**Soft pneumatic finger gripper for fruit picking and packing**

**Who needs it**
- Growers and packhouses that handle tomatoes and similar round fruit with small robot arms. Rigid jaws bruise the fruit and need resetting for every size.
- We sell through robot dealers, who fit the gripper and keep the spares.

**What it must do**
- Hold round fruit of 50 to 80 mm, single or on the vine, at one air setting and with no sensing in the hand.
- Carry 0.3 kg in a wrapping grip, with the tool axis upright.
- Draw its fingers back so that the palm can come up to a fruit hanging among others.
- With the air off, open far enough to let go of the largest fruit.
- Open and close up to 120 times a minute.

**Limits**
- Mass: 0.5 kg at most.
- Height from the arm's face to the fingertips, air off: 180 mm at most.
- Survive a sideways knock of 250 N at the palm.
- Finger life: one million cycles.
- Worn fingers changed in ten minutes, with the hand still on the arm.

**Fits to**
- Arm flange ISO 9409-1-31.5-4-M5, with no passage for air through it.
- The dealer's control unit: one 6 mm tube, 60 kPa below ambient to 100 kPa above, relief valve at 110 kPa.

**Environment**
- Juice, leaf scraps and a daily rinse. Whatever touches fruit must suit food contact.

**Volume and making**
- 200 a year.
- We have a general machine shop, a small moulding press and printers. Local firms do sheet metal, casting, plating, anodising and extrusion.

# The design

**What the fruit asks of the hand**

An 80 mm fruit of water's density weighs about 0.27 kg, so the 0.3 kg rating belongs to the largest fruit. That is 2.9 N, or 0.74 N for each of four fingers. 120 cycles a minute leave 0.5 s for closing and opening. The knock acts up to 79 mm above the arm's face, which makes 250 × 0.079 = 20 N m there. Air off must mean open, so the fingers' rest shape has to be an open one.

**Design decisions**

1. **Four fingers on one air circuit.** Each finger curls until it meets the fruit and stops there, so one pressure serves uneven shapes without sensors. I estimate 1.7 N a finger on a 50 mm fruit at 90 kPa. Four give 6.8 N, 2.3 times the 2.9 N rating. Three would give 5.1 N, only 1.7 times, with the arm's acceleration and the finger's own stiffness still to come out of that.

2. **A 100 mm finger.** Bent 130° in all, 100 mm lies on a radius of 100 / 2.27 = 44 mm, which wraps an 80 mm fruit well past its middle.

3. **Moulded as a half-open arc.** A straight finger has the simpler core, but at rest its tips would stand about 218 mm apart. It would need some 170° to reach a 50 mm fruit. At 600° a second that is 0.28 s each way, more than the cycle allows. The arc is moulded with 100° of curl. Its tips rest 100 mm apart, and the same fruit is about 70° or 0.12 s away.

4. **Roots that rise 30° from level.** With level roots, a screw along the tool axis could not squeeze the flanges. Upright roots would need far more backward bend to bare the palm. At 30°, lowering the centre piece by 1.2 mm squeezes every flange by 0.6 mm.

5. **Nine folds on a flat strip.**
   - The strip is 3 mm thick and keeps its length; the folds at 9 mm pitch open and drive the bend. Crests are 20 × 23.2 mm and troughs 14.4 × 14.6 mm.
   - The troughs cut into the sides too, so vacuum closes the folds instead of caving them in.
   - At 90 kPa, pressure times area times lever gives about 0.06 N m at a trough and 0.2 N m at a crest. I estimate 0.12 N m for the whole finger. The payload needs 0.74 N × 70 mm = 0.05 N m.
   - The material is food-grade, platinum-cured silicone of 55 Shore A. The wall is about 1.5 mm at the sides and 2 mm at the foot, where it works hardest.

6. **A flange that is its own gasket.** It is 3 mm thick in a 2.4 mm gap. Air pushes a neck outward with only 0.1 N/mm² × 185 mm² = 18.5 N, but a soft neck could fold and slip through. An acetal support inside the port prevents that.

7. **One screw for all four fingers.** Separate finger mounts would mean more screws and more dirt traps. Here the centre piece closes the upper half of each root and the cover the lower half. The flanges press the cover up against the centre piece, so the cover needs no screws.

8. **A metal stop in a plastic manifold.** The centre piece's boss bottoms on the head of a brass insert, so the screw's preload runs through metal. The acetal carries only the steady push of flanges and skirt seal, which I put at 0.7 kN. Over the insert's thread that is 700 / (π × 6.5 × 8) = 4.3 MPa.

9. **A manifold in two halves.** In one piece, the branches would have to run on to the tool axis, where they would cut into the insert's hole. Split, the halves form an open chamber 22 mm across and 3 mm high, sealed by an O-ring. Four 3 mm branches have 28 mm² together, against 12.6 mm² in the tube's 4 mm bore, so they don't throttle it. The lower half is aluminium: tightening the G1/8 elbow to 7 N m pulls about 7 / (0.2 × 0.00973) = 3.6 kN, too much to leave on an acetal thread.

10. **Air in through the side.** The flange blocks the way below. A push-in elbow lies under the manifold, and a long-stemmed second elbow reaches it through the wrist's back wall. The tube's release collar stays outside.

11. **A hollow acetal wrist on a separate adapter.** The arm's screws can't be reached through a finished hand. The adapter therefore goes onto the arm alone, and the hand slides over its 52.9 mm pilot and takes four M4 screws from the side. In the knock, one of these may carry 250 × 76.5 / 53 = 360 N. On about 15 mm² of countersink that is 24 MPa, against a yield of about 65 MPa for acetal.

**Making 200 hands a year**

- **Fingers (800):** one two-part mould with a loose steel core. The root port has two thirds of a crest's inner girth, 39 against 59 mm, so the finger is blown off the core at about 50 % stretch.
- **Cover:** printed in clear food-contact resin. Its sloping notches and inturned foot would need a complicated mould.
- **Manifold halves, wrist and adapter:** turned, then milled and drilled. The aluminium ones are anodised.
- **Centre piece and root supports:** milled. The centre piece is tumbled and anodised.
- **Bought:** O-rings, insert, elbows, tube, grommet, dowels, washers and stainless screws.

**Putting it together**

1. Push a support into each finger, and each finger down over the cover's lip. Cover and fingers are now one unit.
2. Fit the insert and O-ring to the manifold top and the dowels to the bottom. Join the halves with four M3 screws.
3. Screw in the elbow, bolt on the wrist, and fit grommet and inlet.
4. Lay in the skirt seal, set down the cover unit, lower the centre piece and tighten its screw to 1.5 N m.
5. Screw the adapter to the arm, slide on the hand, drive the side screws and push in the tube.

To change fingers, undo the centre screw and lift off the centre piece and the cover unit. The air line stays connected.

**Verdict on each target**

| Target | Verdict |
|---|---|
| Fruit of 50 to 80 mm, one setting | To be tested; the finger's arc suits the range |
| 0.3 kg, axis upright | To be tested; 6.8 N estimated against 2.9 N. Bending the finger itself the 30° to an 80 mm fruit takes about 20 of the 90 kPa, which leaves 6.8 × 70 / 90 = 5.3 N |
| Palm bared | To be tested. I expect the tips beside the hub by 45 kPa of vacuum, with the bent fingers standing a few millimetres above the palm |
| Lets go with air off | Met: 100 mm between tips for an 80 mm fruit |
| 120 cycles a minute | Missed if the fingers are drawn fully back at every pick: closing alone then takes (250 + 70) / 600 = 0.53 s. From rest, at 0.12 s, to be tested. Drawn fully back, a cycle takes 2 × 320 / 600 = 1.07 s: before release, either the buyer accepts 56 such picks a minute, or the fingers must bend at 2 × 320 / 0.5 = 1,280° a second, if one 6 mm tube can feed that. The model doesn't have these faster fingers yet |
| 0.5 kg | Met: 0.43 kg estimated |
| 180 mm high | Met: about 157 mm |
| 250 N knock | To be tested, above all at the wrist's deck, which is only 2.3 mm thick under the seal groove. The side screws hold by calculation. At the arm, one M5 taking it all sees 20 / 0.0315 = 630 N, or 44 MPa |
| One million cycles | To be tested |
| Ten-minute finger change | To be tested; one screw |
| Arm flange and 6 mm tube | Met: four M5 on 31.5 mm, 20 mm spigot, 5 mm dowel; the inlet takes a 6 mm tube |
| Food contact and rinse | Materials chosen to suit, but not yet shown to: we need the suppliers' declarations and a migration test of the printed cover. Not yet fit for the rinse: the screw hole, joint and vent named below must be closed first, then cleaning tested |

**Trade-offs, and what they leave open**

- Losing air drops the fruit. That follows from opening when vented, as the brief asks. The dealer must still weigh it in the arm's risk assessment.
- The centre screw sits in a 7.5 mm deep hole that collects juice, and the joint between cover and centre piece has no gasket. The wrist's vent is open to rinse water. I don't accept these three: the hole needs a silicone plug, the joint a seal and the vent a membrane, none of them in the model yet.
- Fingers must be matched for bend, since one pressure drives all four.

**A risk I don't accept**

The softest, thinnest finger may balloon at about 114 kPa, only 4 kPa above the relief valve. So we check hardness and wall in each batch, and blow every finger, spares included, up to 1.2 × 110 = 132 kPa before it leaves the shop. One that balloons is scrapped; an average one should pass, at an estimated 150 kPa. Fingers from the life test must still hold as much.

design.py (build123d, millimetres) builds the pieces and their assembly, and ends with product, the parts list, where each made piece names the folder of its shop programs. Its other words: bodies: what moves as one, the first standing still; joins: how the copies of a body hold; joints: a tree, each at 0 in the pose drawn; after: joints that move first; loose: taken away before the rest moves; flexible: thin and springy; order: each copy with the way it comes from, and how far; show: about six seconds of the product at work; stands: false if it is held, hung or bolted down; mounted: what a wall, door or bench holds; tube: a soft hose that may be pinched shut; prop: only held or worked on; flexes: a piece that bends as the hinge; hosted: borne by the machine named in part_of; part_of: the larger machine; limbs: a latch, tab or flap that bends as part of its piece; yearly: how many are made in a year; spec: the ratings, loads, sizes and flows of such a product; drives: what moves each axis; tools: tool points with their payload.

FILE: design.py
"""Four-finger soft pneumatic gripper: silicone bellows fingers, clamped between a centre piece and a cover on one air manifold."""
import functools
import math

from build123d import *


LOW, HIGH = (Align.CENTER, Align.CENTER, Align.MIN), (Align.CENTER, Align.CENTER, Align.MAX)

# ---- Finger roots. Heights in the hub count from the wrist's top face; the hub's x and y axes point to the fingers.
FINGERS = 4
HUB_CLOCK = 45  # the fingers stand on the wrist's diagonals
ROOT_RISE = 30  # of a root's axis over the level, and the lean of every face that is square to it
ROOT_R, ROOT_Z = 26, 26.5  # where a root's axis leaves the centre piece
NECK_W, NECK_H = 17, 13
LIP_T = 5  # of the centre piece, in front of the flange
FLANGE_PROUD, FLANGE_T = 3, 3
FLANGE_GAP = 2.4  # between lip and seat: the flange is squeezed by a fifth, and is its own gasket
BULGE_W, BULGE_H, BULGE_CORNER = 27, 11.5, 7
BULGE_FROM, BULGE_LEAN, BULGE_EDGE = -2, 17, 1  # its face leans out, to lie level with the cover
ROOT_BORE_W, ROOT_BORE_H = 14, 10  # the root's air port: like the troughs it has two thirds of a crest's girth, so the core strips out at half stretch
PINCH = 0.15  # of neck and bulge in their notches, and of the cover's lip between flange and bulge: it holds a finger and leaves no crevice

# ---- Finger
FOLDS, FOLD_PITCH = 9, 9
NECK_L, TIP_L = 10, 9
STRIP_W, STRIP_T, STRIP_LEAD, STRIP_CORNER = 17.6, 3, 3, 7  # the lead: the strip starts so far before the first fold
SADDLE_W, SADDLE_H = 15, 4.5  # fills the cleft between the strip's lead and the neck
SPINE_Y = 7  # from the root's axis to the middle of the strip, which keeps its length
RIB_H, RIB_L, RIB_PITCH = 0.7, 17, 3
FOOT_W, FOOT_FLARE = 15.6, 2.4  # of the bellows, on the strip; a narrow section's foot is so much wider than its middle
FOOT_WALL = 2  # where the bellows works hardest, on the strip; the folds' sides taper to 1.5 and their flanks are 1.4
# Rows of (share of the length, width, height over the gripping face); a fold's rows run from the trough to the narrow land on its crest.
# The troughs cut into the sides too: so each fold is a ring that closes on the next under vacuum, and doesn't cave in.
FOLD = [(0, 14.4, 14.6), (0.09, 16.2, 17), (0.21, 18.1, 19.4), (0.33, 19.2, 21.2), (0.47, 20, 23.2)]
FOLD_ROOM = [(0, 11.4, 13), (0.06, 11.6, 13.2), (0.13, 12.4, 14.1), (0.22, 14.2, 16.2), (0.35, 16.1, 18.9), (0.5, 17, 20.8)]
END_WALL = 2  # of the first fold, all round the neck
TIP = [FOLD[0], (0.2, 15, 14.4), (0.45, 14.2, 12.4), (0.7, 11.2, 8.6), (0.9, 7.6, 4)]
TIP_ROOM = [FOLD_ROOM[0], (0.2, 11.4, 12.4), (0.45, 9.8, 9.4)]
NECK_CURL, FOLD_CURL = -10, 11
BEND_IN, BEND_BACK = 190, 150  # of the tip, from straight: until the four tips meet, by 60 kPa, and until the folds meet, by 45 kPa of vacuum
INNER_FOLD, OUTER_FOLD, BEND_H = 3, 9, 3  # the even bend is summed up, half and half, in the troughs before these two folds, so high over the strip's middle

# ---- Root support
SUPPORT_L, SUPPORT_BORE, SUPPORT_RIM, SUPPORT_RIM_T = 12, 6, 1, 1
SUPPORT_GRIP = 0.2  # a side: it stretches the port, which holds it until its rim is shut in
LEAD_IN = 0.5

# ---- Centre piece
PALM_Z, PALM_D, PALM_EDGE = 35, 58.5, 0.8
NICHE_D = 55  # the floor of the niche in each corner
NICHE_TOP, NICHE_SPREAD, NICHE_ROUND, NICHE_FLARE = 31.5, 42, 3, 40  # apex height, half angle, apex radius, lean of its walls
POCKET_Z, POCKET_CORNER = 32.6, 8
BOSS_D, BOSS_Z = 13, 24.5  # the boss bottoms on the insert's head, and is the clamp's hard stop
PALM_BORE_D, PALM_BORE_Z = 7.5, 27.5
PILOT_PLAY = 0.1  # off the diameter of every pilot

# ---- Cover
COVER_D, COVER_FOOT_D, COVER_WALL = 92, 82, 2
COVER_GAP = 0.3  # over the wrist: the flanges press the cover up to the centre piece, so a tall print can't keep the boss off its stop
COVER_WIDEST_Z, COVER_FLANK, COVER_SHOULDER, COVER_TOP = 4, (44, 8.5), (36.5, 17), (25, 27.5)  # radius, height
LUG_TIP, LUG_TOP, LUG_FOOT = (47, 15.5), (36, 17.5), (43, 8)  # one between each two fingers
LUG_TIP_W, LUG_ROOT_W, LUG_EDGE = 11.5, 17, 0.6
SHOULDER_ROUND, LUG_SUNK = 25, 2
COLLAR_Z, PRINT_PLAY = 8, 0.3  # the collar centres the cover on the manifold
SKIRT_ROOF_Z = 13
APRON_FOOT, APRON_TOP, APRON_ANGLE = 44, (45.7, 3.2), 70  # the round edge comes down straight over the wrist's flats
SOLE_BORE, SOLE_T = 71, 2.5  # the skirt's foot turns inward, and lies on its seal
# O-ring in the wrist's top face, squeezed by a fifth: it keeps juice and wash water out of the skirt
SKIRT_SEAL_BORE, SKIRT_SEAL_CORD, SKIRT_GROOVE_W, SKIRT_GROOVE_H = 72, 2.5, 3.3, 1.7

# ---- Manifold
MANIFOLD_D, SPLIT_Z, MANIFOLD_TOP_Z = 54, 6, 31.5
MANIFOLD_TOP_D = 40
BRANCH_D, BRANCH_R, BRANCH_RUN_ON = 3, 9, 1  # each branch is two drillings, which run on past where they meet
PLENUM_D, PLENUM_H = 22, 1.5  # one in each half: together they share the air out to the branches
SEAL_BORE, SEAL_CORD, SEAL_GROOVE_W, SEAL_GROOVE_H = 30, 2, 2.7, 1.5
SPIGOT_D, SPIGOT_H = 28, 3
SCREW_R, SCREW_L = 21, 10  # M3 between the halves, under the corners; M4 to the wrist, under the fingers
CENTRE_SCREW_L = 12  # tightened to 1.5 N m against the insert's head; the acetal bears only the steady push of flanges and skirt seal
INSERT_D, INSERT_PITCH, INSERT_L, INSERT_HEAD_D, INSERT_HEAD_T = 6.5, 0.75, 9, 9, 1  # headed M4 insert; it cuts its own thread, and is screwed down to its head
INSERT_HOLE_D, INSERT_HOLE_DEPTH = 5.8, 10
HEAD_BORE_D, HEAD_BORE_H = 6, 3.5
DOWEL_D, DOWEL_L, DOWEL_START = 3, 12, -22.5
DOWEL_PRESS, DOWEL_SLIP, DOWEL_DEPTH = 0.02, 3.1, 4  # reamed so much under in the metal that holds it; the hole in the plastic
M3, M4, M5 = 3, 4, 5
M3_CLEAR, M4_CLEAR, M5_CLEAR = 3.4, 4.5, 5.5
M3_TAP_DRILL, M4_TAP_DRILL = 2.5, 3.3
M3_DEPTH, TAP_ROOM = 9, 1.5  # of the blind threads, and of the drilled hole under them

# ---- Wrist
WRIST_D, WRIST_FLATS, WRIST_BOW = 101, 86, 79  # across the two bowed flats, and their radius
WRIST_BEVEL_H, WRIST_BEVEL, WRIST_BAND_H = 4.5, 30, 7
WRIST_TAPER_END = (39.25, -29.5)  # radius, height
WRIST_H, WRIST_END_D = 41.5, 66  # a plain collar under the taper takes the adapter's screws
GROOVE_Z, GROOVE_R, GROOVE_DEPTH = (-16.5, -26.5), 3, 1.2
VENT_D, VENT_L, VENT_ANGLE, VENT_Z = 3, 12, -17.5, -6  # lets a leak out of the wrist
DECK_T = 4
WRIST_ROOM = [(80, -23.5), (66, -26.5), (53, -WRIST_H)]  # bore, and the height that it reaches down to
ELBOW_SLOT_W, ELBOW_SLOT_R = 14, 23  # the elbow passes through the deck here
# Grommet 9 x 6 for a 1.5 mm panel, in a spot face: it closes round the inlet's stem, and hands the tube's pull to the wall
GROMMET_HOLE, GROMMET_PANEL, GROMMET_D, GROMMET_FLANGE, SPOT_FACE_D = 9, 1.5, 12, 1.8, 14

# ---- Arm adapter: ISO 9409-1-31.5-4-M5
ISO_PCD, ISO_SPIGOT_D, ISO_SPIGOT_H, ISO_DOWEL_D, ISO_DOWEL_L, ISO_SCREW_L = 31.5, 20, 3, 5, 10, 10
ISO_PLAY = 0.02  # h7
# The adapter is screwed to the arm alone. The hand slides onto its pilot, and four countersunk screws hold it from the side, at 0.6 N m.
ADAPTER_T, ADAPTER_RIM_T, ADAPTER_PILOT_H, ADAPTER_RECESS_D, ADAPTER_BORE = 4, 2.5, 10, 41, 14
ADAPTER_POCKET_D = 18  # round each flange screw
ADAPTER_SCREW_L, ADAPTER_SCREW_Z, ADAPTER_SCREW_SUNK, COUNTERSUNK_D = 12, 6, 0.4, 9  # its height counts from the wrist's end
ADAPTER_DOWEL_R, ADAPTER_DOWEL_L = 29.8, 6

# ---- Air supply
# A push-in elbow G1/8 sits under the manifold. The stem of a long plug-in elbow, the inlet, goes into it through the wrist's back;
# the inlet's own collar stands free outside, and the 6 mm tube runs from there straight down to its clip on the arm.
TUBE_D, TUBE_BORE, TUBE_L = 6, 4, 28
INLET_STEM_L = 40
PORT_D, PORT_PITCH, PORT_L = 9.73, 0.907, 6
ELBOW_HEX, ELBOW_HEX_H, ELBOW_BODY, ELBOW_AXIS_H = 13, 5, 12.8, 14
ELBOW_REACH, ELBOW_COLLAR, ELBOW_INSERT, ELBOW_ORIFICE = 21, 2.5, 17, 4.2
COLLET_BEAD = 0.4  # on the collet's nose: it snaps into the body
COLLET_BITE = 0.04

# ---- Washers M4
WASHER_BORE, WASHER_D, WASHER_T, SEALING_WASHER_D = 4.3, 9, 0.8, 7

# ---- The work: two tomatoes that hang on their vine. Heights count from the wrist's top face.
LOWER_TOMATO, UPPER_TOMATO = ((-13, -27.5, 68), 50, 55), ((29.5, -21.5, 89.5), 44, 48)  # centre, width, height
STALKS = [(6, [(12, -38, 138), (0, -38, 121), (-12, -42, 101), (-21, -44, 95)]),
          (4, [(-11, -42, 102), (-6, -48, 91), (0, -51, 80), (-3, -47, 70)]),
          (3.5, [(8, -38, 132), (24, -30, 128), (32, -25, 117), (32, -24, 109)])]  # diameter, way
SEPALS = [((-1, -51, 73), [(16, -60, 74), (8, -52, 52), (-6, -56, 55), (-15, -48, 87), (9, -58, 88)]),
          ((32, -25, 114), [(18, -26, 117), (26, -39, 111), (42, -14, 113)])]  # calyx, tips
CALYX_D, SEPAL_D = 7, 4
APPROACH = 90  # of the hand to the fruit, along the tool axis
GRIP_Z, PAYLOAD = 65, 0.3  # the middle of the grip; kg, in a wrapping grip with the tool axis upright

# ---- Worked out
RISE = math.radians(ROOT_RISE)
ROOT = Plane((ROOT_R, 0, ROOT_Z), x_dir=(0, 1, 0), z_dir=(math.cos(RISE), 0, math.sin(RISE)))  # z out along the root, y to the gripping side
SEAT = -LIP_T - FLANGE_GAP
ROOTS = [Rot(0, 0, 360 / FINGERS * k) * ROOT.location for k in range(FINGERS)]
BRANCH_L = (ROOT_R - BRANCH_R) / math.cos(RISE) + SEAT
BRANCH_Z = ROOT_Z - (ROOT_R - BRANCH_R) * math.tan(RISE)
MANIFOLD_CONE_Z = MANIFOLD_TOP_Z - (MANIFOLD_D - MANIFOLD_TOP_D) / 2 / math.tan(RISE)
NOTCH_W, NOTCH_H = NECK_W - 2 * PINCH, NECK_H - 2 * PINCH
SUPPORT_W, SUPPORT_H = ROOT_BORE_W + 2 * SUPPORT_GRIP, ROOT_BORE_H + 2 * SUPPORT_GRIP
RIM_W, RIM_H = ROOT_BORE_W + 2 * SUPPORT_RIM, ROOT_BORE_H + 2 * SUPPORT_RIM
INSERT_Z = BOSS_Z - INSERT_HEAD_T
SKIRT_SEAL_R = (SKIRT_SEAL_BORE + SKIRT_SEAL_CORD) / 2
BEVEL_W = WRIST_BEVEL_H * math.tan(math.radians(WRIST_BEVEL))
TAPER = math.atan2(WRIST_D / 2 - WRIST_TAPER_END[0], -WRIST_TAPER_END[1] - WRIST_BAND_H)
BOW_Y = WRIST_BOW - WRIST_FLATS / 2
VENT = Pos(0, BOW_Y, VENT_Z) * Rot(0, 0, VENT_ANGLE) * Pos(0, -WRIST_BOW) * Rot(90, 0, 0)  # square to the front flat
TUBE_Z = -SPIGOT_H - ELBOW_AXIS_H
PANEL = Location((0, WRIST_ROOM[0][0] / 2 + GROMMET_PANEL, TUBE_Z), (-90, 0, 0))  # the spot face, with z outward
ADAPTER_Z = ISO_SCREW_L - ADAPTER_T  # the flange screws' tips are the lowest point
RIM_Z = ADAPTER_Z + ADAPTER_RIM_T + WRIST_H
PILOT_D = WRIST_ROOM[-1][0] - PILOT_PLAY
COUNTERSINK_D = COUNTERSUNK_D + 2 * ADAPTER_SCREW_SUNK
INLET_START = ELBOW_REACH - ELBOW_INSERT
HUB = Pos(0, 0, RIM_Z) * Rot(0, 0, HUB_CLOCK)
BIG = 120


def polar(radius, angle):
    return radius * math.cos(math.radians(angle)), radius * math.sin(math.radians(angle))


def ring(radius, start=0, count=4):
    return [polar(radius, start + 360 / count * k) for k in range(count)]


def radial(radius, z, start=0):
    """Four places round the tool axis, each with its z outward."""
    return [Rot(0, 0, start + 90 * k) * Pos(radius, 0, z) * Rot(0, 90, 0) for k in range(4)]


def face_radius(along, z):
    """How far from the tool axis, at height z, the face lies that is square to a root, so far along it."""
    return ROOT_R + along / math.cos(RISE) - (z - ROOT_Z) * math.tan(RISE)


def groove_centre(z):
    """Radius and height of the centre of the wrist's groove at height z."""
    lift = GROOVE_R - GROOVE_DEPTH
    return WRIST_D / 2 + (z + WRIST_BAND_H) * math.tan(TAPER) + lift * math.cos(TAPER), z - lift * math.sin(TAPER)


# ---- Finger
LENGTHS, CURLS = (NECK_L, *[FOLD_PITCH] * FOLDS, TIP_L), (NECK_CURL, *[FOLD_CURL] * (FOLDS + 1))
STARTS = [sum(LENGTHS[:k]) for k in range(len(LENGTHS) + 1)]
LEAN = sum(CURLS[:OUTER_FOLD])  # the finger's own z runs along it where its outer folds begin: so many degrees from its root's axis


def station(along):
    """The plane across a finger, so far along the middle of its strip: x across, y to the gripping side."""
    y, z, heading = SPINE_Y, 0, 0
    for start, length, turn in zip(STARTS, LENGTHS, CURLS):
        run = min(max(along - start, 0), length)
        radius = length / math.radians(turn)
        after = heading + run / radius
        y, z, heading = y + radius * (math.cos(heading) - math.cos(after)), z + radius * (math.sin(after) - math.sin(heading)), after
    return Plane((0, y, z), x_dir=(1, 0, 0), z_dir=(0, math.sin(heading), math.cos(heading)))


def arch(plane, width, height, foot, floor):
    """A section of the bellows, standing on a floor so high over the gripping face."""
    base, rise, foot = STRIP_T / 2 - floor, height - floor, min(foot, width + FOOT_FLARE)
    side = [(foot / 2, base), (width / 2, base - 0.5 * rise), (0.36 * width, base - 0.86 * rise)]
    with BuildSketch(plane) as section:
        with BuildLine():
            Spline(*side, (0, base - rise), *[(-x, y) for x, y in reversed(side)])
            Line((-foot / 2, base), side[0])
        make_face()
    return section.sketch


def cell(index, rows, foot, floor):
    """The sections of one fold, or of the tip."""
    return [arch(station(STARTS[index] + share * LENGTHS[index]), width, height, foot, floor) for share, width, height in rows]


def far_flank(rows):
    return [(1 - share, width, height) for share, width, height in reversed(rows)]


def neck_planes(end):
    return [station(end * k / 3) for k in range(4)]


def strip():
    """The flat side of a finger, with the cross ribs of its gripping face."""
    first, last = NECK_L - STRIP_LEAD, STARTS[-1]
    stations = [station(first + (last - first) * k / (2 * FOLDS)) for k in range(2 * FOLDS + 1)]
    with BuildPart() as band:
        with BuildSketch(Plane.YZ.offset(-STRIP_W / 2)):
            with BuildLine():
                faces = [Spline([Plane.YZ.to_local_coords(plane.from_local_coords((0, side * STRIP_T / 2))) for plane in stations]) for side in (-1, 1)]
                for end in (0, 1):
                    Line(faces[0] @ end, faces[1] @ end)
            make_face()
        extrude(amount=STRIP_W, dir=(1, 0, 0))
        tip = band.faces().sort_by_distance(stations[-1].origin)[0]
        fillet(tip.edges().sort_by(SortBy.LENGTH)[:2], STRIP_CORNER)
        with Locations(*[station(along).location * Pos(0, STRIP_T / 2) for along in range(NECK_L + 1, last - STRIP_CORNER, RIB_PITCH)]):
            Cylinder(RIB_H, RIB_L, rotation=(0, 90, 0))
    return band.part


@functools.cache
def finger_skin():
    back = far_flank(FOLD)
    with BuildPart() as skin:
        for index in range(1, FOLDS + 1):
            for rows in (FOLD, [FOLD[-1], back[0]], back):
                loft(cell(index, rows, FOOT_W, STRIP_T / 2))
        loft(cell(FOLDS + 1, TIP, FOOT_W, STRIP_T / 2))
        add(strip())
        # Neck, flange and the bulge that lies in the cover
        with BuildSketch(*neck_planes(NECK_L + FOLD[3][0] * FOLD_PITCH)):
            with Locations((0, -SPINE_Y)):
                SlotOverall(NECK_W, NECK_H)
        loft()
        with BuildSketch(station(NECK_L - STRIP_LEAD), station(NECK_L + END_WALL / 2)):
            Rectangle(SADDLE_W, SADDLE_H, align=(Align.CENTER, Align.MAX))
        loft()
        with BuildSketch():
            SlotOverall(NECK_W, NECK_H)
        extrude(amount=-LIP_T)
        with BuildPart() as flange:
            with BuildSketch(Plane.XY.offset(-LIP_T)):
                SlotOverall(NECK_W + 2 * FLANGE_PROUD, NECK_H + 2 * FLANGE_PROUD)
            extrude(amount=-FLANGE_T)
            fillet(flange.faces().sort_by(Axis.Z)[-1].edges(), LEAD_IN)
        with BuildPart() as bulge:
            with BuildSketch(Plane.XY.offset(BULGE_FROM)):
                RectangleRounded(BULGE_W, 2 * BULGE_H, BULGE_CORNER)
            extrude(amount=NECK_L)
            split(bisect_by=Plane.XZ)
            front = Plane.XY.rotated((-BULGE_LEAN, 0, 0))
            split(bisect_by=front, keep=Keep.BOTTOM)
            fillet(bulge.faces().filter_by(front).edges().sort_by(Axis.Y)[:-1], BULGE_EDGE)
    return skin.part


@functools.cache
def finger_room():
    """The air space: closed at the tip, open only at the root's port, with a passage under the troughs"""
    foot, rows = FOOT_W - 2 * FOOT_WALL, FOLD_ROOM + far_flank(FOLD_ROOM[:-1])
    with BuildPart() as room:
        loft(cell(1, rows, foot, STRIP_T))
        split(bisect_by=station(NECK_L + END_WALL))
        for index in range(2, FOLDS + 1):
            loft(cell(index, rows, foot, STRIP_T))
        loft(cell(FOLDS + 1, TIP_ROOM, foot, STRIP_T))
        with BuildSketch(*neck_planes(NECK_L + FOLD_PITCH / 2)):
            with Locations((0, -SPINE_Y)):
                SlotOverall(ROOT_BORE_W, ROOT_BORE_H)
        loft()
        with BuildSketch():
            SlotOverall(ROOT_BORE_W, ROOT_BORE_H)
        extrude(amount=-LIP_T - FLANGE_T)
        with BuildSketch(Plane.XY.offset(SEAT + SUPPORT_RIM_T)):
            SlotOverall(RIM_W, RIM_H)
        extrude(amount=FLANGE_GAP - FLANGE_T - SUPPORT_RIM_T)
    return room.part


def make_finger():
    with BuildPart() as finger:
        with Locations(Rot(LEAN, 0, 0)):
            add(finger_skin())
            add(finger_room(), mode=Mode.SUBTRACT)
    return finger.part


def make_root_support():
    """Keeps the neck from collapsing, so that the flange can't be pulled out."""
    with BuildPart() as support:
        with BuildSketch():
            SlotOverall(SUPPORT_W, SUPPORT_H)
        extrude(amount=SUPPORT_L)
        chamfer(support.faces().sort_by(Axis.Z)[-1].edges(), LEAD_IN)
        with BuildSketch():
            SlotOverall(RIM_W, RIM_H)
        extrude(amount=SUPPORT_RIM_T)
        Hole(SUPPORT_BORE / 2)
    return support.part


# ---- Hub
def pocket(bottom):
    """The hollow of centre piece and cover, whose four flat sides press on the flanges"""
    grow = (POCKET_Z - bottom) * math.tan(RISE)
    with BuildPart() as hollow:
        with BuildSketch(Plane.XY.offset(bottom)):
            RectangleRounded(2 * face_radius(-LIP_T, bottom), 2 * face_radius(-LIP_T, bottom), POCKET_CORNER + grow)
        extrude(amount=POCKET_Z - bottom, taper=ROOT_RISE)
    return hollow.part


def niche():
    """The gabled hollow between two roots, on the +x side; its walls flare outward."""
    spread = math.radians(NICHE_SPREAD)
    with BuildPart() as hollow:
        for depth in (-NICHE_ROUND, NICHE_ROUND):
            radius = NICHE_ROUND + depth * math.tan(math.radians(NICHE_FLARE))
            peak = NICHE_TOP - NICHE_ROUND + radius / math.sin(spread)
            reach = (peak - SPLIT_Z) * math.tan(spread)
            with BuildSketch(Plane.YZ.offset(NICHE_D / 2 + depth)) as gable:
                Polygon((0, peak), (-reach, SPLIT_Z), (reach, SPLIT_Z), align=None)
                fillet(gable.vertices().sort_by(Axis.Y)[-1], radius)
        loft(ruled=True)
        Cylinder(NICHE_D / 2, BIG, mode=Mode.SUBTRACT)
    return hollow.part


def make_centre_piece():
    side = 2 * face_radius(0, PALM_Z)
    with BuildPart() as palm:
        with Locations((0, 0, PALM_Z)):
            Cylinder(PALM_D / 2, PALM_Z / 2, align=HIGH)
        for root in ROOTS:
            split(bisect_by=Plane(root), keep=Keep.BOTTOM)  # side face
            split(bisect_by=Plane(root * Rot(-90, 0, 0)), keep=Keep.TOP)  # the joint with the cover runs along the root's axis
        for k in range(FINGERS):
            bevel = Rot(0, 0, 360 / FINGERS * k) * Pos(side / 2 - PALM_EDGE, 0, PALM_Z) * Rot(0, 45, 0)
            split(bisect_by=Plane(bevel), keep=Keep.BOTTOM)
        add(pocket(SPLIT_Z), mode=Mode.SUBTRACT)
        with BuildSketch(*[Plane(root) for root in ROOTS]):
            SlotOverall(NOTCH_W, NOTCH_H)
        extrude(amount=LIP_T + 1, both=True, mode=Mode.SUBTRACT)
        with PolarLocations(0, FINGERS, 45):
            add(niche(), mode=Mode.SUBTRACT)
        with BuildPart() as boss:
            with Locations((0, 0, BOSS_Z)):
                Cylinder((BOSS_D - PILOT_PLAY) / 2, POCKET_Z - BOSS_Z, align=LOW)
            chamfer(boss.faces().sort_by(Axis.Z)[0].edges(), LEAD_IN)
        with Locations((0, 0, PALM_Z)):
            CounterBoreHole(M4_CLEAR / 2, PALM_BORE_D / 2, PALM_Z - PALM_BORE_Z)
    return palm.part


def lug():
    """One of the cover's four wedges, on the +x side."""
    back = LUG_TOP[0] - LUG_SUNK
    with BuildPart() as wedge:
        with BuildSketch(Plane.XZ):
            Polygon(LUG_TIP, LUG_TOP, (back, LUG_TOP[1] - LUG_SUNK / 2), (LUG_FOOT[0] - LUG_SUNK, LUG_FOOT[1]), LUG_FOOT, align=None)
        extrude(amount=LUG_ROOT_W, both=True)
        with BuildSketch():
            Polygon((back, -LUG_ROOT_W / 2), (LUG_TIP[0], -LUG_TIP_W / 2), (LUG_TIP[0] + 1, 0), (LUG_TIP[0], LUG_TIP_W / 2), (back, LUG_ROOT_W / 2), align=None)
        extrude(amount=PALM_Z, mode=Mode.INTERSECT)
        fillet(wedge.edges(), LUG_EDGE)
    return wedge.part


def apron():
    """The straight stretch of the cover's lower edge, on the +x side."""
    with BuildPart() as edge:
        with BuildSketch(Plane.XZ.rotated((0, 0, -APRON_ANGLE / 2))):
            Polygon((SOLE_BORE / 2, COVER_GAP), (APRON_FOOT, COVER_GAP), APRON_TOP, (SOLE_BORE / 2, APRON_TOP[1]), align=None)
        revolve(axis=Axis.Z, revolution_arc=APRON_ANGLE)
    return edge.part


def make_cover():
    """Printed in a clear resin for food contact, washed and post-cured."""
    bore = MANIFOLD_D / 2 + PRINT_PLAY
    collar = bore + COVER_WALL
    inset = COVER_WALL * math.sqrt(2)
    with BuildPart() as cover:
        with BuildSketch(Plane.XZ) as outline:
            with BuildLine():
                foot = ThreePointArc((COVER_FOOT_D / 2, COVER_GAP), (COVER_D / 2, COVER_WIDEST_Z), COVER_FLANK)
                Polyline(COVER_FLANK, COVER_SHOULDER, COVER_TOP, (0, COVER_TOP[1]), (0, COVER_GAP), foot @ 0)
            make_face()
            fillet(outline.vertices().sort_by_distance(COVER_SHOULDER)[0], SHOULDER_ROUND)
        revolve(axis=Axis.Z)
        with PolarLocations(0, FINGERS, 45):
            add(lug())
        with PolarLocations(0, 2, 90 - HUB_CLOCK):
            add(apron())
        with BuildPart(mode=Mode.SUBTRACT):
            Cylinder(COVER_D / 2, PALM_Z + 1, align=LOW)
            for root in ROOTS:
                split(bisect_by=Plane(root * Rot(-90, 0, 0)), keep=Keep.TOP)
        with BuildSketch(*[Plane(root).offset(BULGE_FROM + PINCH) for root in ROOTS]):
            RectangleRounded(BULGE_W - 2 * PINCH, 2 * (BULGE_H - PINCH), BULGE_CORNER - PINCH)
        extrude(amount=COVER_D / 4, mode=Mode.SUBTRACT)
        with BuildSketch(*[Plane(root) for root in ROOTS]):
            SlotOverall(NOTCH_W, NOTCH_H)
        extrude(amount=LIP_T + 1, both=True, mode=Mode.SUBTRACT)
        # Inside
        with BuildPart(mode=Mode.SUBTRACT):
            add(pocket(0))
            Cylinder(bore, POCKET_Z, align=LOW, mode=Mode.INTERSECT)
        with BuildSketch(Plane.XZ):
            sole = COVER_GAP + SOLE_T
            Polygon((0, 0), (SOLE_BORE / 2, 0), (SOLE_BORE / 2, sole), (COVER_FOOT_D / 2, sole), (COVER_D / 2 - inset, COVER_WIDEST_Z), (COVER_FLANK[0] - inset, COVER_FLANK[1]),
                    (COVER_SHOULDER[0] - 1, SKIRT_ROOF_Z), (collar, SKIRT_ROOF_Z), (collar, COLLAR_Z), (bore + 1, COLLAR_Z), (bore - 1, COLLAR_Z + 2), (0, COLLAR_Z + 2), align=None)
        revolve(axis=Axis.Z, mode=Mode.SUBTRACT)
    return cover.part


def make_wrist():
    rim = WRIST_D / 2
    with BuildPart() as wrist:
        with BuildSketch(Plane.XZ) as section:
            tops = [-DECK_T, *(z for _, z in WRIST_ROOM)]
            room = [point for (bore, low), high in zip(WRIST_ROOM, tops) for point in ((bore / 2, high), (bore / 2, low))]
            Polygon((SPIGOT_D / 2, 0), (SPIGOT_D / 2, -DECK_T), *room, (WRIST_END_D / 2, -WRIST_H), (WRIST_END_D / 2, WRIST_TAPER_END[1]), WRIST_TAPER_END,
                    (rim, -WRIST_BAND_H), (rim, -WRIST_BEVEL_H), (rim - BEVEL_W, 0), align=None)
            chamfer([section.vertices().sort_by_distance(mouth)[0] for mouth in ((SPIGOT_D / 2, 0), room[-1])], LEAD_IN)
            with Locations(*map(groove_centre, GROOVE_Z)):
                Circle(GROOVE_R, mode=Mode.SUBTRACT)
            with Locations((SKIRT_SEAL_R, 0)):
                Rectangle(SKIRT_GROOVE_W, 2 * SKIRT_GROOVE_H, mode=Mode.SUBTRACT)
        revolve(axis=Axis.Z)
        for side in (-1, 1):
            with BuildPart(mode=Mode.INTERSECT):
                with Locations((0, side * BOW_Y, -WRIST_BEVEL_H)):
                    Cylinder(WRIST_BOW, WRIST_H, align=HIGH)
                    Cone(WRIST_BOW, WRIST_BOW - 2 * BEVEL_W, 2 * WRIST_BEVEL_H, align=LOW)
        with Locations(VENT):
            Cylinder(VENT_D / 2, 2 * VENT_L, mode=Mode.SUBTRACT)
        with Locations(PANEL):
            Cylinder(GROMMET_HOLE / 2, GROMMET_HOLE, mode=Mode.SUBTRACT)
            Cylinder(SPOT_FACE_D / 2, GROMMET_HOLE, align=LOW, mode=Mode.SUBTRACT)
        with BuildSketch():
            SlotCenterPoint((0, (ELBOW_SLOT_R - ELBOW_SLOT_W / 2) / 2), (0, 0), ELBOW_SLOT_W)
            with Locations(*ring(SCREW_R, HUB_CLOCK)):
                Circle(M4_CLEAR / 2)
            with Locations(*ring(SCREW_R, HUB_CLOCK + DOWEL_START, 2)):
                Circle(DOWEL_SLIP / 2)
        extrude(amount=-DECK_T, mode=Mode.SUBTRACT)
        with Locations(*radial(WRIST_END_D / 2, ADAPTER_SCREW_Z - WRIST_H, HUB_CLOCK)):
            CounterSinkHole(M4_CLEAR / 2, COUNTERSINK_D / 2, ADAPTER_SCREW_L, 90)
        with Locations((ADAPTER_DOWEL_R, 0, -WRIST_H)):
            Cylinder(DOWEL_SLIP / 2, DOWEL_DEPTH, align=LOW, mode=Mode.SUBTRACT)
    return wrist.part


def drilling(depth):
    """One leg of a branch, down from z = 0, with the point of its 118 degree drill."""
    with BuildPart() as hole:
        with BuildSketch(Plane.XZ):
            Polygon((0, 0), (0, -depth - BRANCH_D / 2 / math.tan(math.radians(59))), (BRANCH_D / 2, -depth), (BRANCH_D / 2, 0), align=None)
        revolve(axis=Axis.Z)
    return hole.part


def make_manifold_top():
    """Four sloping seats, each with its branch from the chamber"""
    rim, roof = MANIFOLD_D / 2, SPLIT_Z + PLENUM_H
    with BuildPart() as top:
        with BuildSketch(Plane.XZ):
            Polygon((0, roof), (PLENUM_D / 2, roof), (PLENUM_D / 2, SPLIT_Z), (rim, SPLIT_Z), (rim, MANIFOLD_CONE_Z), (MANIFOLD_TOP_D / 2, MANIFOLD_TOP_Z),
                    (BOSS_D / 2 + LEAD_IN, MANIFOLD_TOP_Z), (BOSS_D / 2, MANIFOLD_TOP_Z - LEAD_IN), (BOSS_D / 2, INSERT_Z), (0, INSERT_Z), align=None)
            with Locations(((SEAL_BORE + SEAL_CORD) / 2, SPLIT_Z)):
                Rectangle(SEAL_GROOVE_W, 2 * SEAL_GROOVE_H, mode=Mode.SUBTRACT)
        revolve(axis=Axis.Z)
        for root in ROOTS:
            split(bisect_by=Plane(root).offset(SEAT), keep=Keep.BOTTOM)
        with Locations(*[root * Pos(0, 0, SEAT) for root in ROOTS]):
            add(drilling(BRANCH_L + BRANCH_RUN_ON), mode=Mode.SUBTRACT)
        with Locations((0, 0, INSERT_Z)):
            Cylinder(INSERT_HOLE_D / 2, INSERT_HOLE_DEPTH, align=HIGH, mode=Mode.SUBTRACT)
        with Locations((0, 0, SPLIT_Z)):
            with PolarLocations(BRANCH_R, FINGERS):
                add(drilling(BRANCH_Z - SPLIT_Z + BRANCH_RUN_ON), rotation=(180, 0, 0), mode=Mode.SUBTRACT)
            with PolarLocations(SCREW_R, 4, 45):
                Cylinder(M3 / 2, M3_DEPTH, align=LOW, mode=Mode.SUBTRACT)
                Cylinder(M3_TAP_DRILL / 2, M3_DEPTH + TAP_ROOM, align=LOW, mode=Mode.SUBTRACT)
            with PolarLocations(SCREW_R, 2, DOWEL_START):
                Cylinder(DOWEL_SLIP / 2, DOWEL_DEPTH, align=LOW, mode=Mode.SUBTRACT)
    return top.part


def make_manifold_bottom():
    """The G1/8 port and the lower half of the chamber; of metal, to bear the elbow's 7 N m"""
    rim, spigot, floor = MANIFOLD_D / 2, (SPIGOT_D - PILOT_PLAY) / 2, SPLIT_Z - PLENUM_H
    with BuildPart() as bottom:
        with BuildSketch(Plane.XZ):
            Polygon((PORT_D / 2, -SPIGOT_H), (spigot - LEAD_IN, -SPIGOT_H), (spigot, LEAD_IN - SPIGOT_H), (spigot, 0), (rim, 0), (rim, SPLIT_Z - LEAD_IN), (rim - LEAD_IN, SPLIT_Z),
                    (PLENUM_D / 2, SPLIT_Z), (PLENUM_D / 2, floor), (PORT_D / 2, floor), align=None)
        revolve(axis=Axis.Z)
        with Locations(Plane.XY.rotated((180, 0, 0))):
            with PolarLocations(SCREW_R, 4, 45):
                CounterBoreHole(M3_CLEAR / 2, HEAD_BORE_D / 2, HEAD_BORE_H)
        with PolarLocations(SCREW_R, 4):
            Hole(M4 / 2)
        with PolarLocations(SCREW_R, 2, DOWEL_START):
            Hole((DOWEL_D - DOWEL_PRESS) / 2)
    return bottom.part


def make_arm_adapter():
    """The underside is the tool's side of ISO 9409-1-31.5-4-M5"""
    rim, spigot, pilot = WRIST_END_D / 2, (ISO_SPIGOT_D - ISO_PLAY) / 2, PILOT_D / 2
    top = ADAPTER_RIM_T + ADAPTER_PILOT_H
    with BuildPart() as adapter:
        with BuildSketch(Plane.XZ):
            Polygon((ADAPTER_BORE / 2, -ISO_SPIGOT_H), (spigot - LEAD_IN, -ISO_SPIGOT_H), (spigot, LEAD_IN - ISO_SPIGOT_H), (spigot, 0), (rim - LEAD_IN, 0), (rim, LEAD_IN),
                    (rim, ADAPTER_RIM_T), (pilot, ADAPTER_RIM_T), (pilot, top - LEAD_IN), (pilot - LEAD_IN, top), (ADAPTER_RECESS_D / 2, top),
                    (ADAPTER_RECESS_D / 2, ADAPTER_T), (ADAPTER_BORE / 2, ADAPTER_T), align=None)
        revolve(axis=Axis.Z)
        with Locations((0, 0, top)):
            with PolarLocations(ISO_PCD / 2, 4, 45):
                CounterBoreHole(M5_CLEAR / 2, ADAPTER_POCKET_D / 2, top - ADAPTER_T)
        with Locations((ISO_PCD / 2, 0)):
            Hole((ISO_DOWEL_D - DOWEL_PRESS) / 2)
        with Locations(*radial(pilot, ADAPTER_RIM_T + ADAPTER_SCREW_Z)):
            Cylinder(M4 / 2, ADAPTER_SCREW_L, align=HIGH, mode=Mode.SUBTRACT)
        with Locations(polar(ADAPTER_DOWEL_R, -HUB_CLOCK)):
            Hole((DOWEL_D - DOWEL_PRESS) / 2)
    return adapter.part


# ---- Bought pieces
def make_cap_screw(d, length):
    """ISO 4762."""
    head, key = {3: (5.5, 2.5), 4: (7, 3), 5: (8.5, 4)}[d]
    with BuildPart() as screw:
        Cylinder(head / 2, d, align=LOW)
        chamfer(screw.faces().sort_by(Axis.Z)[-1].edges(), d / 10)
        Cylinder(d / 2, length, align=HIGH)
        chamfer(screw.faces().sort_by(Axis.Z)[0].edges(), d / 8)
        with BuildSketch(Plane.XY.offset(d)):
            RegularPolygon(key / 2, 6, major_radius=False)
        extrude(amount=-0.55 * d, mode=Mode.SUBTRACT)
    return screw.part


def make_countersunk_screw():
    """ISO 10642 M4."""
    with BuildPart() as screw:
        Cylinder(M4 / 2, ADAPTER_SCREW_L, align=HIGH)
        chamfer(screw.faces().sort_by(Axis.Z)[0].edges(), M4 / 10)
        Cone(M4 / 2, COUNTERSUNK_D / 2, (COUNTERSUNK_D - M4) / 2, align=HIGH)
        with BuildSketch():
            RegularPolygon(2.5 / 2, 6, major_radius=False)
        extrude(amount=-0.45 * M4, mode=Mode.SUBTRACT)
    return screw.part


def make_centre_insert():
    with BuildPart() as insert:
        Cylinder(INSERT_D / 2, INSERT_L, align=HIGH)
        chamfer(insert.faces().sort_by(Axis.Z)[0].edges(), LEAD_IN)
        Cylinder(INSERT_HEAD_D / 2, INSERT_HEAD_T, align=HIGH)
        Hole(M4 / 2)
    return insert.part


def make_dowel(d, length):
    """ISO 2338."""
    with BuildPart() as dowel:
        Cylinder(d / 2, length, align=LOW)
        chamfer(dowel.edges().filter_by(GeomType.CIRCLE), d / 10)
    return dowel.part


def make_washer(bore, outside):
    with BuildPart() as washer:
        Cylinder(outside / 2, WASHER_T, align=LOW)
        Hole(bore / 2)
    return washer.part


def make_grommet():
    with BuildPart() as grommet:
        with Locations((0, 0, GROMMET_FLANGE / 2), (0, 0, -GROMMET_PANEL - GROMMET_FLANGE / 2)):
            Cylinder(GROMMET_D / 2, GROMMET_FLANGE)
        fillet(grommet.edges(), 0.4 * GROMMET_FLANGE)
        Cylinder(GROMMET_HOLE / 2, GROMMET_PANEL, align=HIGH)
        Hole(TUBE_D / 2)
    return grommet.part


def make_o_ring(bore, cord):
    with BuildPart() as seal:
        Torus((bore + cord) / 2, cord / 2)
    return seal.part


def make_elbow_stud():
    with BuildPart() as stud:
        with BuildSketch():
            RegularPolygon(ELBOW_HEX / 2, 6, major_radius=False)
        extrude(amount=ELBOW_HEX_H)
        Cylinder(PORT_D / 2, PORT_L, align=HIGH)
        chamfer(stud.faces().sort_by(Axis.Z)[0].edges(), PORT_PITCH * 0.6)
        Cylinder(ELBOW_ORIFICE / 2 + 1, ELBOW_HEX_H + 4, align=LOW)  # the body swivels on this
        Hole(ELBOW_ORIFICE / 2)
    return stud.part


def elbow_mouth(x):
    return Location((x, 0, ELBOW_AXIS_H), (0, 90, 0))


def elbow_shell():
    """The moulded body that both elbows have, with its socket for a tube."""
    with BuildPart() as body:
        with Locations((0, 0, ELBOW_HEX_H + 0.1)):
            Cylinder(ELBOW_BODY / 2, ELBOW_AXIS_H - ELBOW_HEX_H - 0.1, align=LOW)
        with Locations(elbow_mouth(0)):
            Cylinder(ELBOW_BODY / 2, ELBOW_REACH - ELBOW_COLLAR, align=LOW)
            Sphere(ELBOW_BODY / 2)
        chamfer(body.faces().sort_by(Axis.X)[-1].edges(), 0.6)
        with Locations((0, 0, ELBOW_HEX_H)):
            Cylinder(ELBOW_ORIFICE / 2, ELBOW_AXIS_H - ELBOW_HEX_H, align=LOW, mode=Mode.SUBTRACT)
        with Locations(elbow_mouth(0)):
            Cylinder(ELBOW_ORIFICE / 2, ELBOW_REACH, align=LOW, mode=Mode.SUBTRACT)
        with Locations(elbow_mouth(ELBOW_REACH - ELBOW_INSERT)):
            Cylinder(TUBE_D / 2 + 0.1, ELBOW_INSERT, align=LOW, mode=Mode.SUBTRACT)  # the tube stops here
        with Locations(elbow_mouth(ELBOW_REACH - ELBOW_COLLAR - 6)):
            Cylinder(TUBE_D / 2 + 1, 6, align=LOW, mode=Mode.SUBTRACT)  # room for the collar's sleeve
            Cylinder(TUBE_D / 2 + 1 + COLLET_BEAD, 2.5, align=LOW, mode=Mode.SUBTRACT)
    return body.part


def make_elbow_body():
    with BuildPart() as body:
        add(elbow_shell())
        with Locations((0, 0, ELBOW_HEX_H)):
            Cylinder(ELBOW_ORIFICE / 2 + 1.05, 4.1, align=LOW, mode=Mode.SUBTRACT)
    return body.part


def make_inlet_body():
    with BuildPart() as body:
        with Locations((0, 0, ELBOW_HEX_H - INLET_STEM_L)):
            Cylinder(TUBE_D / 2, INLET_STEM_L + 1, align=LOW)
            chamfer(body.faces().sort_by(Axis.Z)[0].edges(), 0.3)
            Hole(TUBE_BORE / 2)
        add(elbow_shell())
    return body.part


def make_elbow_collar():
    x = ELBOW_REACH - ELBOW_COLLAR
    with BuildPart() as collar:
        with Locations(elbow_mouth(x - 4.5)):
            Cylinder(TUBE_D / 2 + 0.95, 4.5 + ELBOW_COLLAR, align=LOW)
            Cone(TUBE_D / 2 + 0.95, TUBE_D / 2 + 0.95 + COLLET_BEAD, 1, align=LOW)
        with Locations(elbow_mouth(x + 1.1)):
            Cylinder(TUBE_D / 2 + 2, ELBOW_COLLAR - 1.1, align=LOW)
        chamfer(collar.faces().sort_by(Axis.X)[-1].edges(), 0.3)
        with Locations(elbow_mouth(x)):
            Cylinder(TUBE_D / 2 - COLLET_BITE, ELBOW_REACH, mode=Mode.SUBTRACT)  # a pull draws its toothed jaws tighter on the tube
    return collar.part


def make_supply_tube():
    with BuildPart() as tube:
        Cylinder(TUBE_D / 2, TUBE_L, align=LOW)
        Hole(TUBE_BORE / 2)
    return tube.part


# ---- The work
def make_tomato(centre, width, height):
    with BuildPart() as tomato:
        with BuildSketch(Plane.XZ):
            Ellipse(width / 2, height / 2)
            split(bisect_by=Plane.YZ)
        revolve(axis=Axis.Z)
    return tomato.part


def make_vine():
    with BuildPart() as vine:
        for d, points in STALKS:
            with BuildLine():
                stalk = Spline(*points)
            with BuildSketch(Plane(stalk @ 0, z_dir=stalk % 0)):
                Circle(d / 2)
            sweep()
        for calyx, tips in SEPALS:
            with Locations(calyx):
                Sphere(CALYX_D / 2)
            for tip in tips:
                leaf = Vector(tip) - Vector(calyx)
                with Locations(Plane(calyx, z_dir=leaf)):
                    Cone(SEPAL_D / 2, SEPAL_D / 8, leaf.length, align=LOW)
        for tomato in (LOWER_TOMATO, UPPER_TOMATO):
            with Locations(tomato[0]):
                add(make_tomato(*tomato), mode=Mode.SUBTRACT)
    return vine.part

FLIP = Rot(180, 0, 0)
ADAPTER = Pos(0, 0, ADAPTER_Z) * Rot(0, 0, HUB_CLOCK)
ELBOW = Pos(0, 0, RIM_Z - SPIGOT_H) * Rot(0, 0, 90) * FLIP
INLET = Plane((0, INLET_START + INLET_STEM_L - ELBOW_HEX_H, RIM_Z + TUBE_Z), x_dir=(0, 0, -1), z_dir=(0, 1, 0)).location
TUBE = INLET * elbow_mouth(INLET_START)
SIDE_SCREWS = radial(WRIST_END_D / 2 - ADAPTER_SCREW_SUNK, RIM_Z - WRIST_H + ADAPTER_SCREW_Z, HUB_CLOCK)

if __name__ == "__main__":
    finger, support, collar = make_finger(), make_root_support(), make_elbow_collar()
    m3, m4, m5 = make_cap_screw(M3, SCREW_L), make_cap_screw(M4, SCREW_L), make_cap_screw(M5, ISO_SCREW_L)
    countersunk, washer, dowel = make_countersunk_screw(), make_washer(WASHER_BORE, WASHER_D), make_dowel(DOWEL_D, DOWEL_L)
    assembly = Compound(children=[
        ADAPTER * make_arm_adapter(),  # Arm adapter-1
        Pos(0, 0, RIM_Z) * make_wrist(),  # Wrist-1
        HUB * make_manifold_bottom(),  # Manifold bottom-1
        HUB * make_manifold_top(),  # Manifold top-1
        HUB * make_cover(),  # Cover-1
        HUB * make_centre_piece(),  # Centre piece-1
        *[HUB * root * Rot(-LEAN, 0, 0) * finger for root in ROOTS],  # Finger
        *[HUB * root * Pos(0, 0, SEAT) * support for root in ROOTS],  # Root support
        HUB * Pos(0, 0, SPLIT_Z + SEAL_GROOVE_H / 2) * make_o_ring(SEAL_BORE, SEAL_CORD),  # Channel seal-1
        HUB * Pos(0, 0, (COVER_GAP - SKIRT_GROOVE_H) / 2) * make_o_ring(SKIRT_SEAL_BORE, SKIRT_SEAL_CORD),  # Skirt seal-1
        HUB * Pos(0, 0, BOSS_Z) * make_centre_insert(),  # Centre insert-1
        HUB * Pos(0, 0, PALM_BORE_Z) * make_washer(M4, SEALING_WASHER_D),  # Sealing washer-1
        HUB * Pos(0, 0, PALM_BORE_Z + WASHER_T) * make_cap_screw(M4, CENTRE_SCREW_L),  # Centre screw-1
        *[HUB * Pos(x, y, HEAD_BORE_H) * FLIP * m3 for x, y in ring(SCREW_R, 45)],  # Manifold screw
        *[HUB * Pos(x, y, -DECK_T) * FLIP * washer for x, y in ring(SCREW_R)],  # Mounting washer
        *[HUB * Pos(x, y, -DECK_T - WASHER_T) * FLIP * m4 for x, y in ring(SCREW_R)],  # Mounting screw
        *[HUB * Pos(x, y, (SPLIT_Z - DOWEL_L) / 2) * dowel for x, y in ring(SCREW_R, DOWEL_START, 2)],  # Manifold dowel
        *[place * countersunk for place in SIDE_SCREWS],  # Adapter screw
        *[ADAPTER * Pos(x, y, ADAPTER_T) * m5 for x, y in ring(ISO_PCD / 2, 45)],  # Flange screw
        Pos(ADAPTER_DOWEL_R, 0, ADAPTER_Z) * make_dowel(DOWEL_D, ADAPTER_DOWEL_L),  # Adapter dowel-1
        ADAPTER * Pos(ISO_PCD / 2, 0, ADAPTER_T - ISO_DOWEL_L) * make_dowel(ISO_DOWEL_D, ISO_DOWEL_L),  # Flange dowel-1
        ELBOW * make_elbow_stud(),  # Elbow stud-1
        ELBOW * make_elbow_body(),  # Elbow body-1
        ELBOW * collar,  # Elbow collar-1
        Pos(0, 0, RIM_Z) * PANEL * make_grommet(),  # Grommet-1
        INLET * make_inlet_body(),  # Inlet body-1
        INLET * collar,  # Inlet collar-1
        TUBE * make_supply_tube(),  # Supply tube-1
        Pos(0, 0, RIM_Z) * Pos(LOWER_TOMATO[0]) * make_tomato(*LOWER_TOMATO),  # Lower tomato-1
        Pos(0, 0, RIM_Z) * Pos(UPPER_TOMATO[0]) * make_tomato(*UPPER_TOMATO),  # Upper tomato-1
        Pos(0, 0, RIM_Z) * make_vine(),  # Vine-1
    ])


def copies(name, count=4):
    return [f"{name}-{k + 1}" for k in range(count)]


def at(place):
    return list(place.position)


def way(place, local):
    return list((place * Pos(*local)).position - place.position)


UP, DOWN = [0, 0, 1], [0, 0, -1]
BLUE = {"material": "silicone", "finish": "#4a7dff silicone", "flexible": True}  # food grade, platinum-cured and post-cured, 55 Shore A
COLLET = {"material": "pom", "finish": "blue plastic", "grams": 0.26, "flexible": True}  # its jaws, 1 mm thick, spring open over what is pushed in
ELBOW_NAME = "push-in elbow G1/8, 6 mm tube, swivelling, 10 bar"
INLET_NAME = "extended plug-in elbow, 6 mm stem, push-in for 6 mm tube, 10 bar"
# Name of the axis, copy and root
HAND = list(zip(("rear right finger", "rear left finger", "front left finger", "front right finger"), copies("Finger"), [HUB * root for root in ROOTS]))
TRUSS = ["Lower tomato-1", "Upper tomato-1", "Vine-1"]
SHUT, WIDE = BEND_IN - sum(CURLS), -BEND_BACK - sum(CURLS)  # degrees from the vented finger
EASED, OPEN = -12, 0.5 * WIDE  # a slight vacuum lets the wide truss pass; a stronger one bares the palm
ON_FRUIT = (46, 46, 10, 0)


def bend(root, fold):
    """Half of a finger's bend, about a line in the trough before that fold."""
    return {"at": at(root * station(STARTS[fold]).location * Pos(0, -BEND_H)), "axis": way(root, (-1, 0, 0)), "range": [WIDE / 2, SHUT / 2]}


def bent(*angles):
    """The fingers' bends from the vented shape, each shared evenly by its inner and outer folds; one angle holds for all four."""
    return {axis: angle / 2 for (name, _, _), angle in zip(HAND, angles * FINGERS) for axis in (name, f"{name} tip")}


product = {
    "name": "Four-finger soft pneumatic gripper",
    "yearly": 200,
    "pieces": {
        "Finger": {"folder": "finger", **BLUE},
        "Root support": {"folder": "root_support", "material": "acetal (POM)", "finish": "white plastic"},
        "Centre piece": {"folder": "centre_piece", "material": "aluminium 6061-T6", "finish": "aluminium"},
        "Cover": {"folder": "cover", "material": "resin", "finish": "#a3a8bc frosted plastic"},
        "Manifold top": {"folder": "manifold_top", "material": "acetal (POM)", "finish": "white plastic"},
        "Manifold bottom": {"folder": "manifold_bottom", "material": "aluminium 6061-T6", "finish": "aluminium"},
        "Wrist": {"folder": "wrist", "material": "acetal (POM)", "finish": "black plastic"},
        "Arm adapter": {"folder": "arm_adapter", "material": "aluminium 6061-T6", "finish": "aluminium"},
        "Channel seal": {"bought": f"ORING {SEAL_BORE}x{SEAL_CORD}", "material": "silicone", "finish": "#d2552a rubber"},
        "Skirt seal": {"bought": f"ORING {SKIRT_SEAL_BORE}x{SKIRT_SEAL_CORD}", "material": "silicone", "finish": "black rubber"},  # 50 Shore A
        "Centre insert": {"bought": "headed self-tapping insert M4 x 9, outside 6.5 x 0.75, brass", "material": "brass", "finish": "brass", "grams": 1.6,
                          "threads": [{"male": False, "d": M4, "pitch": 0.7, "from": [0, 0, 0], "to": [0, 0, -INSERT_L]},
                                      {"male": True, "d": INSERT_D, "pitch": -INSERT_PITCH, "from": [0, 0, -INSERT_HEAD_T], "to": [0, 0, -INSERT_L]}]},
        "Sealing washer": {"bought": "captive sealing washer M4, 4 x 7 x 0.8, soft aluminium", "material": "aluminium", "finish": "aluminium", "grams": 0.06},
        "Mounting washer": {"bought": "ISO7089 M4", "finish": "stainless steel"},
        "Centre screw": {"bought": f"ISO4762 M4x{CENTRE_SCREW_L}", "finish": "stainless steel"},
        "Manifold screw": {"bought": f"ISO4762 M3x{SCREW_L}", "finish": "stainless steel"},
        "Mounting screw": {"bought": f"ISO4762 M4x{SCREW_L}", "finish": "stainless steel"},
        "Adapter screw": {"bought": f"ISO10642 M4x{ADAPTER_SCREW_L}", "finish": "stainless steel"},
        "Flange screw": {"bought": f"ISO4762 M5x{ISO_SCREW_L}", "finish": "stainless steel", "hosted": True},
        "Manifold dowel": {"bought": f"ISO2338 {DOWEL_D}x{DOWEL_L}", "finish": "stainless steel"},
        "Adapter dowel": {"bought": f"ISO2338 {DOWEL_D}x{ADAPTER_DOWEL_L}", "finish": "stainless steel"},
        "Flange dowel": {"bought": f"ISO2338 {ISO_DOWEL_D}x{ISO_DOWEL_L}", "finish": "stainless steel"},
        "Elbow stud": {"bought": ELBOW_NAME, "material": "brass", "finish": "nickel", "grams": 8.9,
                       "threads": [{"male": True, "d": PORT_D, "pitch": PORT_PITCH, "from": [0, 0, 0], "to": [0, 0, -PORT_L]}]},
        "Elbow body": {"bought": ELBOW_NAME, "material": "pbt", "finish": "black plastic", "grams": 3.9},
        "Elbow collar": {"bought": ELBOW_NAME, **COLLET},
        "Inlet body": {"bought": INLET_NAME, "material": "pbt", "finish": "black plastic", "grams": 5},
        "Inlet collar": {"bought": INLET_NAME, **COLLET},
        "Grommet": {"bought": "rubber grommet for a 9 mm hole, 9 x 6, 1.5 mm panel", "material": "rubber", "finish": "black rubber", "grams": 0.42},
        # The tube runs on along the arm to the control unit, with a slack loop at the last axis; only its start is drawn
        "Supply tube": {"bought": "polyurethane air tube 6 x 4, 10 bar", "material": "TPU", "finish": "#2a5fd0 plastic", "grams": 0.55, "tube": TUBE_D, "flexible": True},
        "Lower tomato": {"bought": "vine tomato, 50 mm", "finish": "#c8300c plastic", "grams": 70, "prop": True},
        "Upper tomato": {"bought": "vine tomato, 44 mm", "finish": "#c8300c plastic", "grams": 48, "prop": True},
        "Vine": {"bought": "tomato vine", "finish": "#56662a plastic", "grams": 3, "prop": True},
    },
    "bodies": {"hub": [], "fruit": TRUSS, **{name: [copy] for name, copy, _ in HAND}},
    "joins": [
        *[[pin, "Manifold bottom-1", "press"] for pin in copies("Manifold dowel", 2)],
        ["Adapter dowel-1", "Arm adapter-1", "press"],
        ["Flange dowel-1", "Arm adapter-1", "press"],
        *[[support, finger, "clamp"] for support, finger in zip(copies("Root support"), copies("Finger"))],  # the notches squeeze the neck onto it
        ["Inlet body-1", "Elbow collar-1", "clamp"],
        ["Supply tube-1", "Inlet collar-1", "clamp"],
        ["Elbow collar-1", "Elbow body-1", "snap"],
    ],
    "joints": [{"name": name, "type": "hinge", "on": "hub", "moves": name, "flexes": copy, **bend(root, INNER_FOLD)} for name, copy, root in HAND] + [
        {"name": "fruit", "type": "slide", "on": "hub", "moves": "fruit", "at": [0, 0, RIM_Z + LOWER_TOMATO[0][2]], "axis": UP, "range": [0, APPROACH], "loose": True, "after": bent(EASED)}],
    # The outer half of each finger's bend, worked by the same air
    "limbs": [{"name": f"{name} tip", "of": copy, **bend(root, OUTER_FOLD),
               "box": [[-BIG, -BIG, (Rot(LEAN, 0, 0) * station(STARTS[OUTER_FOLD]).location).position.Z], [BIG, BIG, BIG]]} for name, copy, root in HAND],
    # Each finger gives 0.12 N m at 90 kPa, about 1.7 N on a 50 mm fruit, and 0.15 N m at 100; it would balloon near 150 kPa.
    # The bellows alone is the actuator, the manifold only its seat, and one pressure drives all four together
    "drives": [{"joint": name, "by": ["Manifold top-1", copy], "rated": 0.12, "peak": 0.15, "speed": 600} for name, copy, _ in HAND],
    "tools": [{"on": "Centre piece-1", "at": [0, 0, RIM_Z + GRIP_Z], "payload_kg": PAYLOAD}],
    "order": [
        # Each finger takes its support and is pushed down over the cover's lip, which holds it. Cover and fingers go on and come off as one.
        *[{"group": name, "steps": [{"put": [copy]}, {"put": [support], "from": way(root, (0, 0, -1)), "travel": 15}]} for (name, copy, root), support in zip(HAND, copies("Root support"))],
        {"group": "fingers", "steps": [{"put": ["Cover-1"]}, *[{"put": [f"@{name}"], "path": [way(root, (0, 14, 0)), way(root, (0, 0, 60))]} for name, _, root in HAND]]},
        {"group": "lower half", "steps": [{"put": ["Manifold bottom-1"]}, {"put": copies("Manifold dowel", 2), "from": UP, "travel": 15}]},
        {"group": "hand", "steps": [
            {"put": ["Manifold top-1"]},
            {"put": ["Centre insert-1"], "from": UP, "travel": 20},
            {"put": ["Channel seal-1"], "from": DOWN, "travel": 10},
            {"put": ["@lower half"], "from": DOWN, "travel": 10},
            {"put": copies("Manifold screw"), "from": DOWN, "travel": 25},
            {"put": ["Elbow stud-1", "Elbow body-1", "Elbow collar-1"], "from": DOWN, "travel": 15},
            {"put": ["Wrist-1"], "from": DOWN, "travel": 35},
            {"put": copies("Mounting washer"), "from": DOWN, "travel": 45},  # captive on their screws, and go in with them
            {"put": copies("Mounting screw"), "from": DOWN, "travel": 55},
            {"put": ["Grommet-1"], "from": [0, 1, 0], "travel": 10},
            {"put": ["Inlet body-1", "Inlet collar-1"], "from": [0, 1, 0], "travel": 45},  # the elbow is held in line through the wrist's open end
            {"put": ["Skirt seal-1"], "from": UP, "travel": 35},
            {"put": ["@fingers"], "from": UP, "travel": 35},
            {"put": ["Centre piece-1"], "from": UP, "travel": 120},
            {"put": ["Sealing washer-1"], "from": UP, "travel": 12},
            {"put": ["Centre screw-1"], "from": UP, "travel": 22}]},
        # On the arm: first the adapter, then the finished hand
        {"put": ["Arm adapter-1"]},
        {"put": ["Adapter dowel-1", "Flange dowel-1"], "from": UP, "travel": 20},
        {"put": copies("Flange screw"), "from": UP, "travel": 25},
        {"put": ["@hand"], "from": UP, "travel": 15},
        *[{"put": [screw], "from": way(place, UP), "travel": 20} for screw, place in zip(copies("Adapter screw"), SIDE_SCREWS)],
        {"put": ["Supply tube-1"], "from": DOWN, "travel": 20},
        # The fruit is one truss, round which the open fingers close
        {"put": ["Lower tomato-1"], "path": [[8, 8, 4], [0, 0, 110]]},
        {"put": ["Upper tomato-1"], "path": [[0, 10, 5], [0, 0, 90]]},
        {"put": ["Vine-1"], "from": [0, -1, 1], "travel": 50},
    ],
    "show": [
        {"move": bent(EASED), "seconds": 0.4},
        {"move": {"fruit": APPROACH}, "seconds": 0.8},
        {"move": bent(SHUT), "seconds": 1},
        {"move": bent(OPEN), "seconds": 1.3},
        {"move": bent(EASED), "seconds": 0.7},
        {"move": {"fruit": 0}, "seconds": 0.8},
        {"move": bent(*ON_FRUIT), "seconds": 1},
    ],
    "stands": False,
    "mounted": ["Arm adapter-1"],
    "part_of": "robot arm",
    "spec": {
        "grams": 430,
        "mates": [["Arm adapter-1", f"PCD {ISO_PCD}"], ["Manifold bottom-1", "G1/8"]],
        "loads": [{"in": copy, "bar": 1} for _, copy, _ in HAND] + [{"on": "Centre piece-1", "newtons": 250, "way": [0, 1, 0]}],  # and a knock
        # The hand has no wire, board or sensor. The control unit (24 V 0.5 A, air at 6.5 bar; regulator, valves, ejector, relief valve at
        # 110 kPa and the stop's dump valve) is a cabinet of its own and left out, with the in-line filter at its port that keeps the scraps
        # of a torn finger out of the valves. Its one tube brings -60 to +100 kPa to all four fingers:
        # inlet, elbow, G1/8 port, chamber, 3 mm branch, root support, bellows.
        "flows": [{"of": "air", "bar": 1, "in": at(TUBE * Pos(0, 0, TUBE_L - 1)), "out": at(root * station(STARTS[-2] - FOLD_PITCH / 2).location * Pos(0, -8)),
                   "bore": 2.5} for _, _, root in HAND],
    },
}
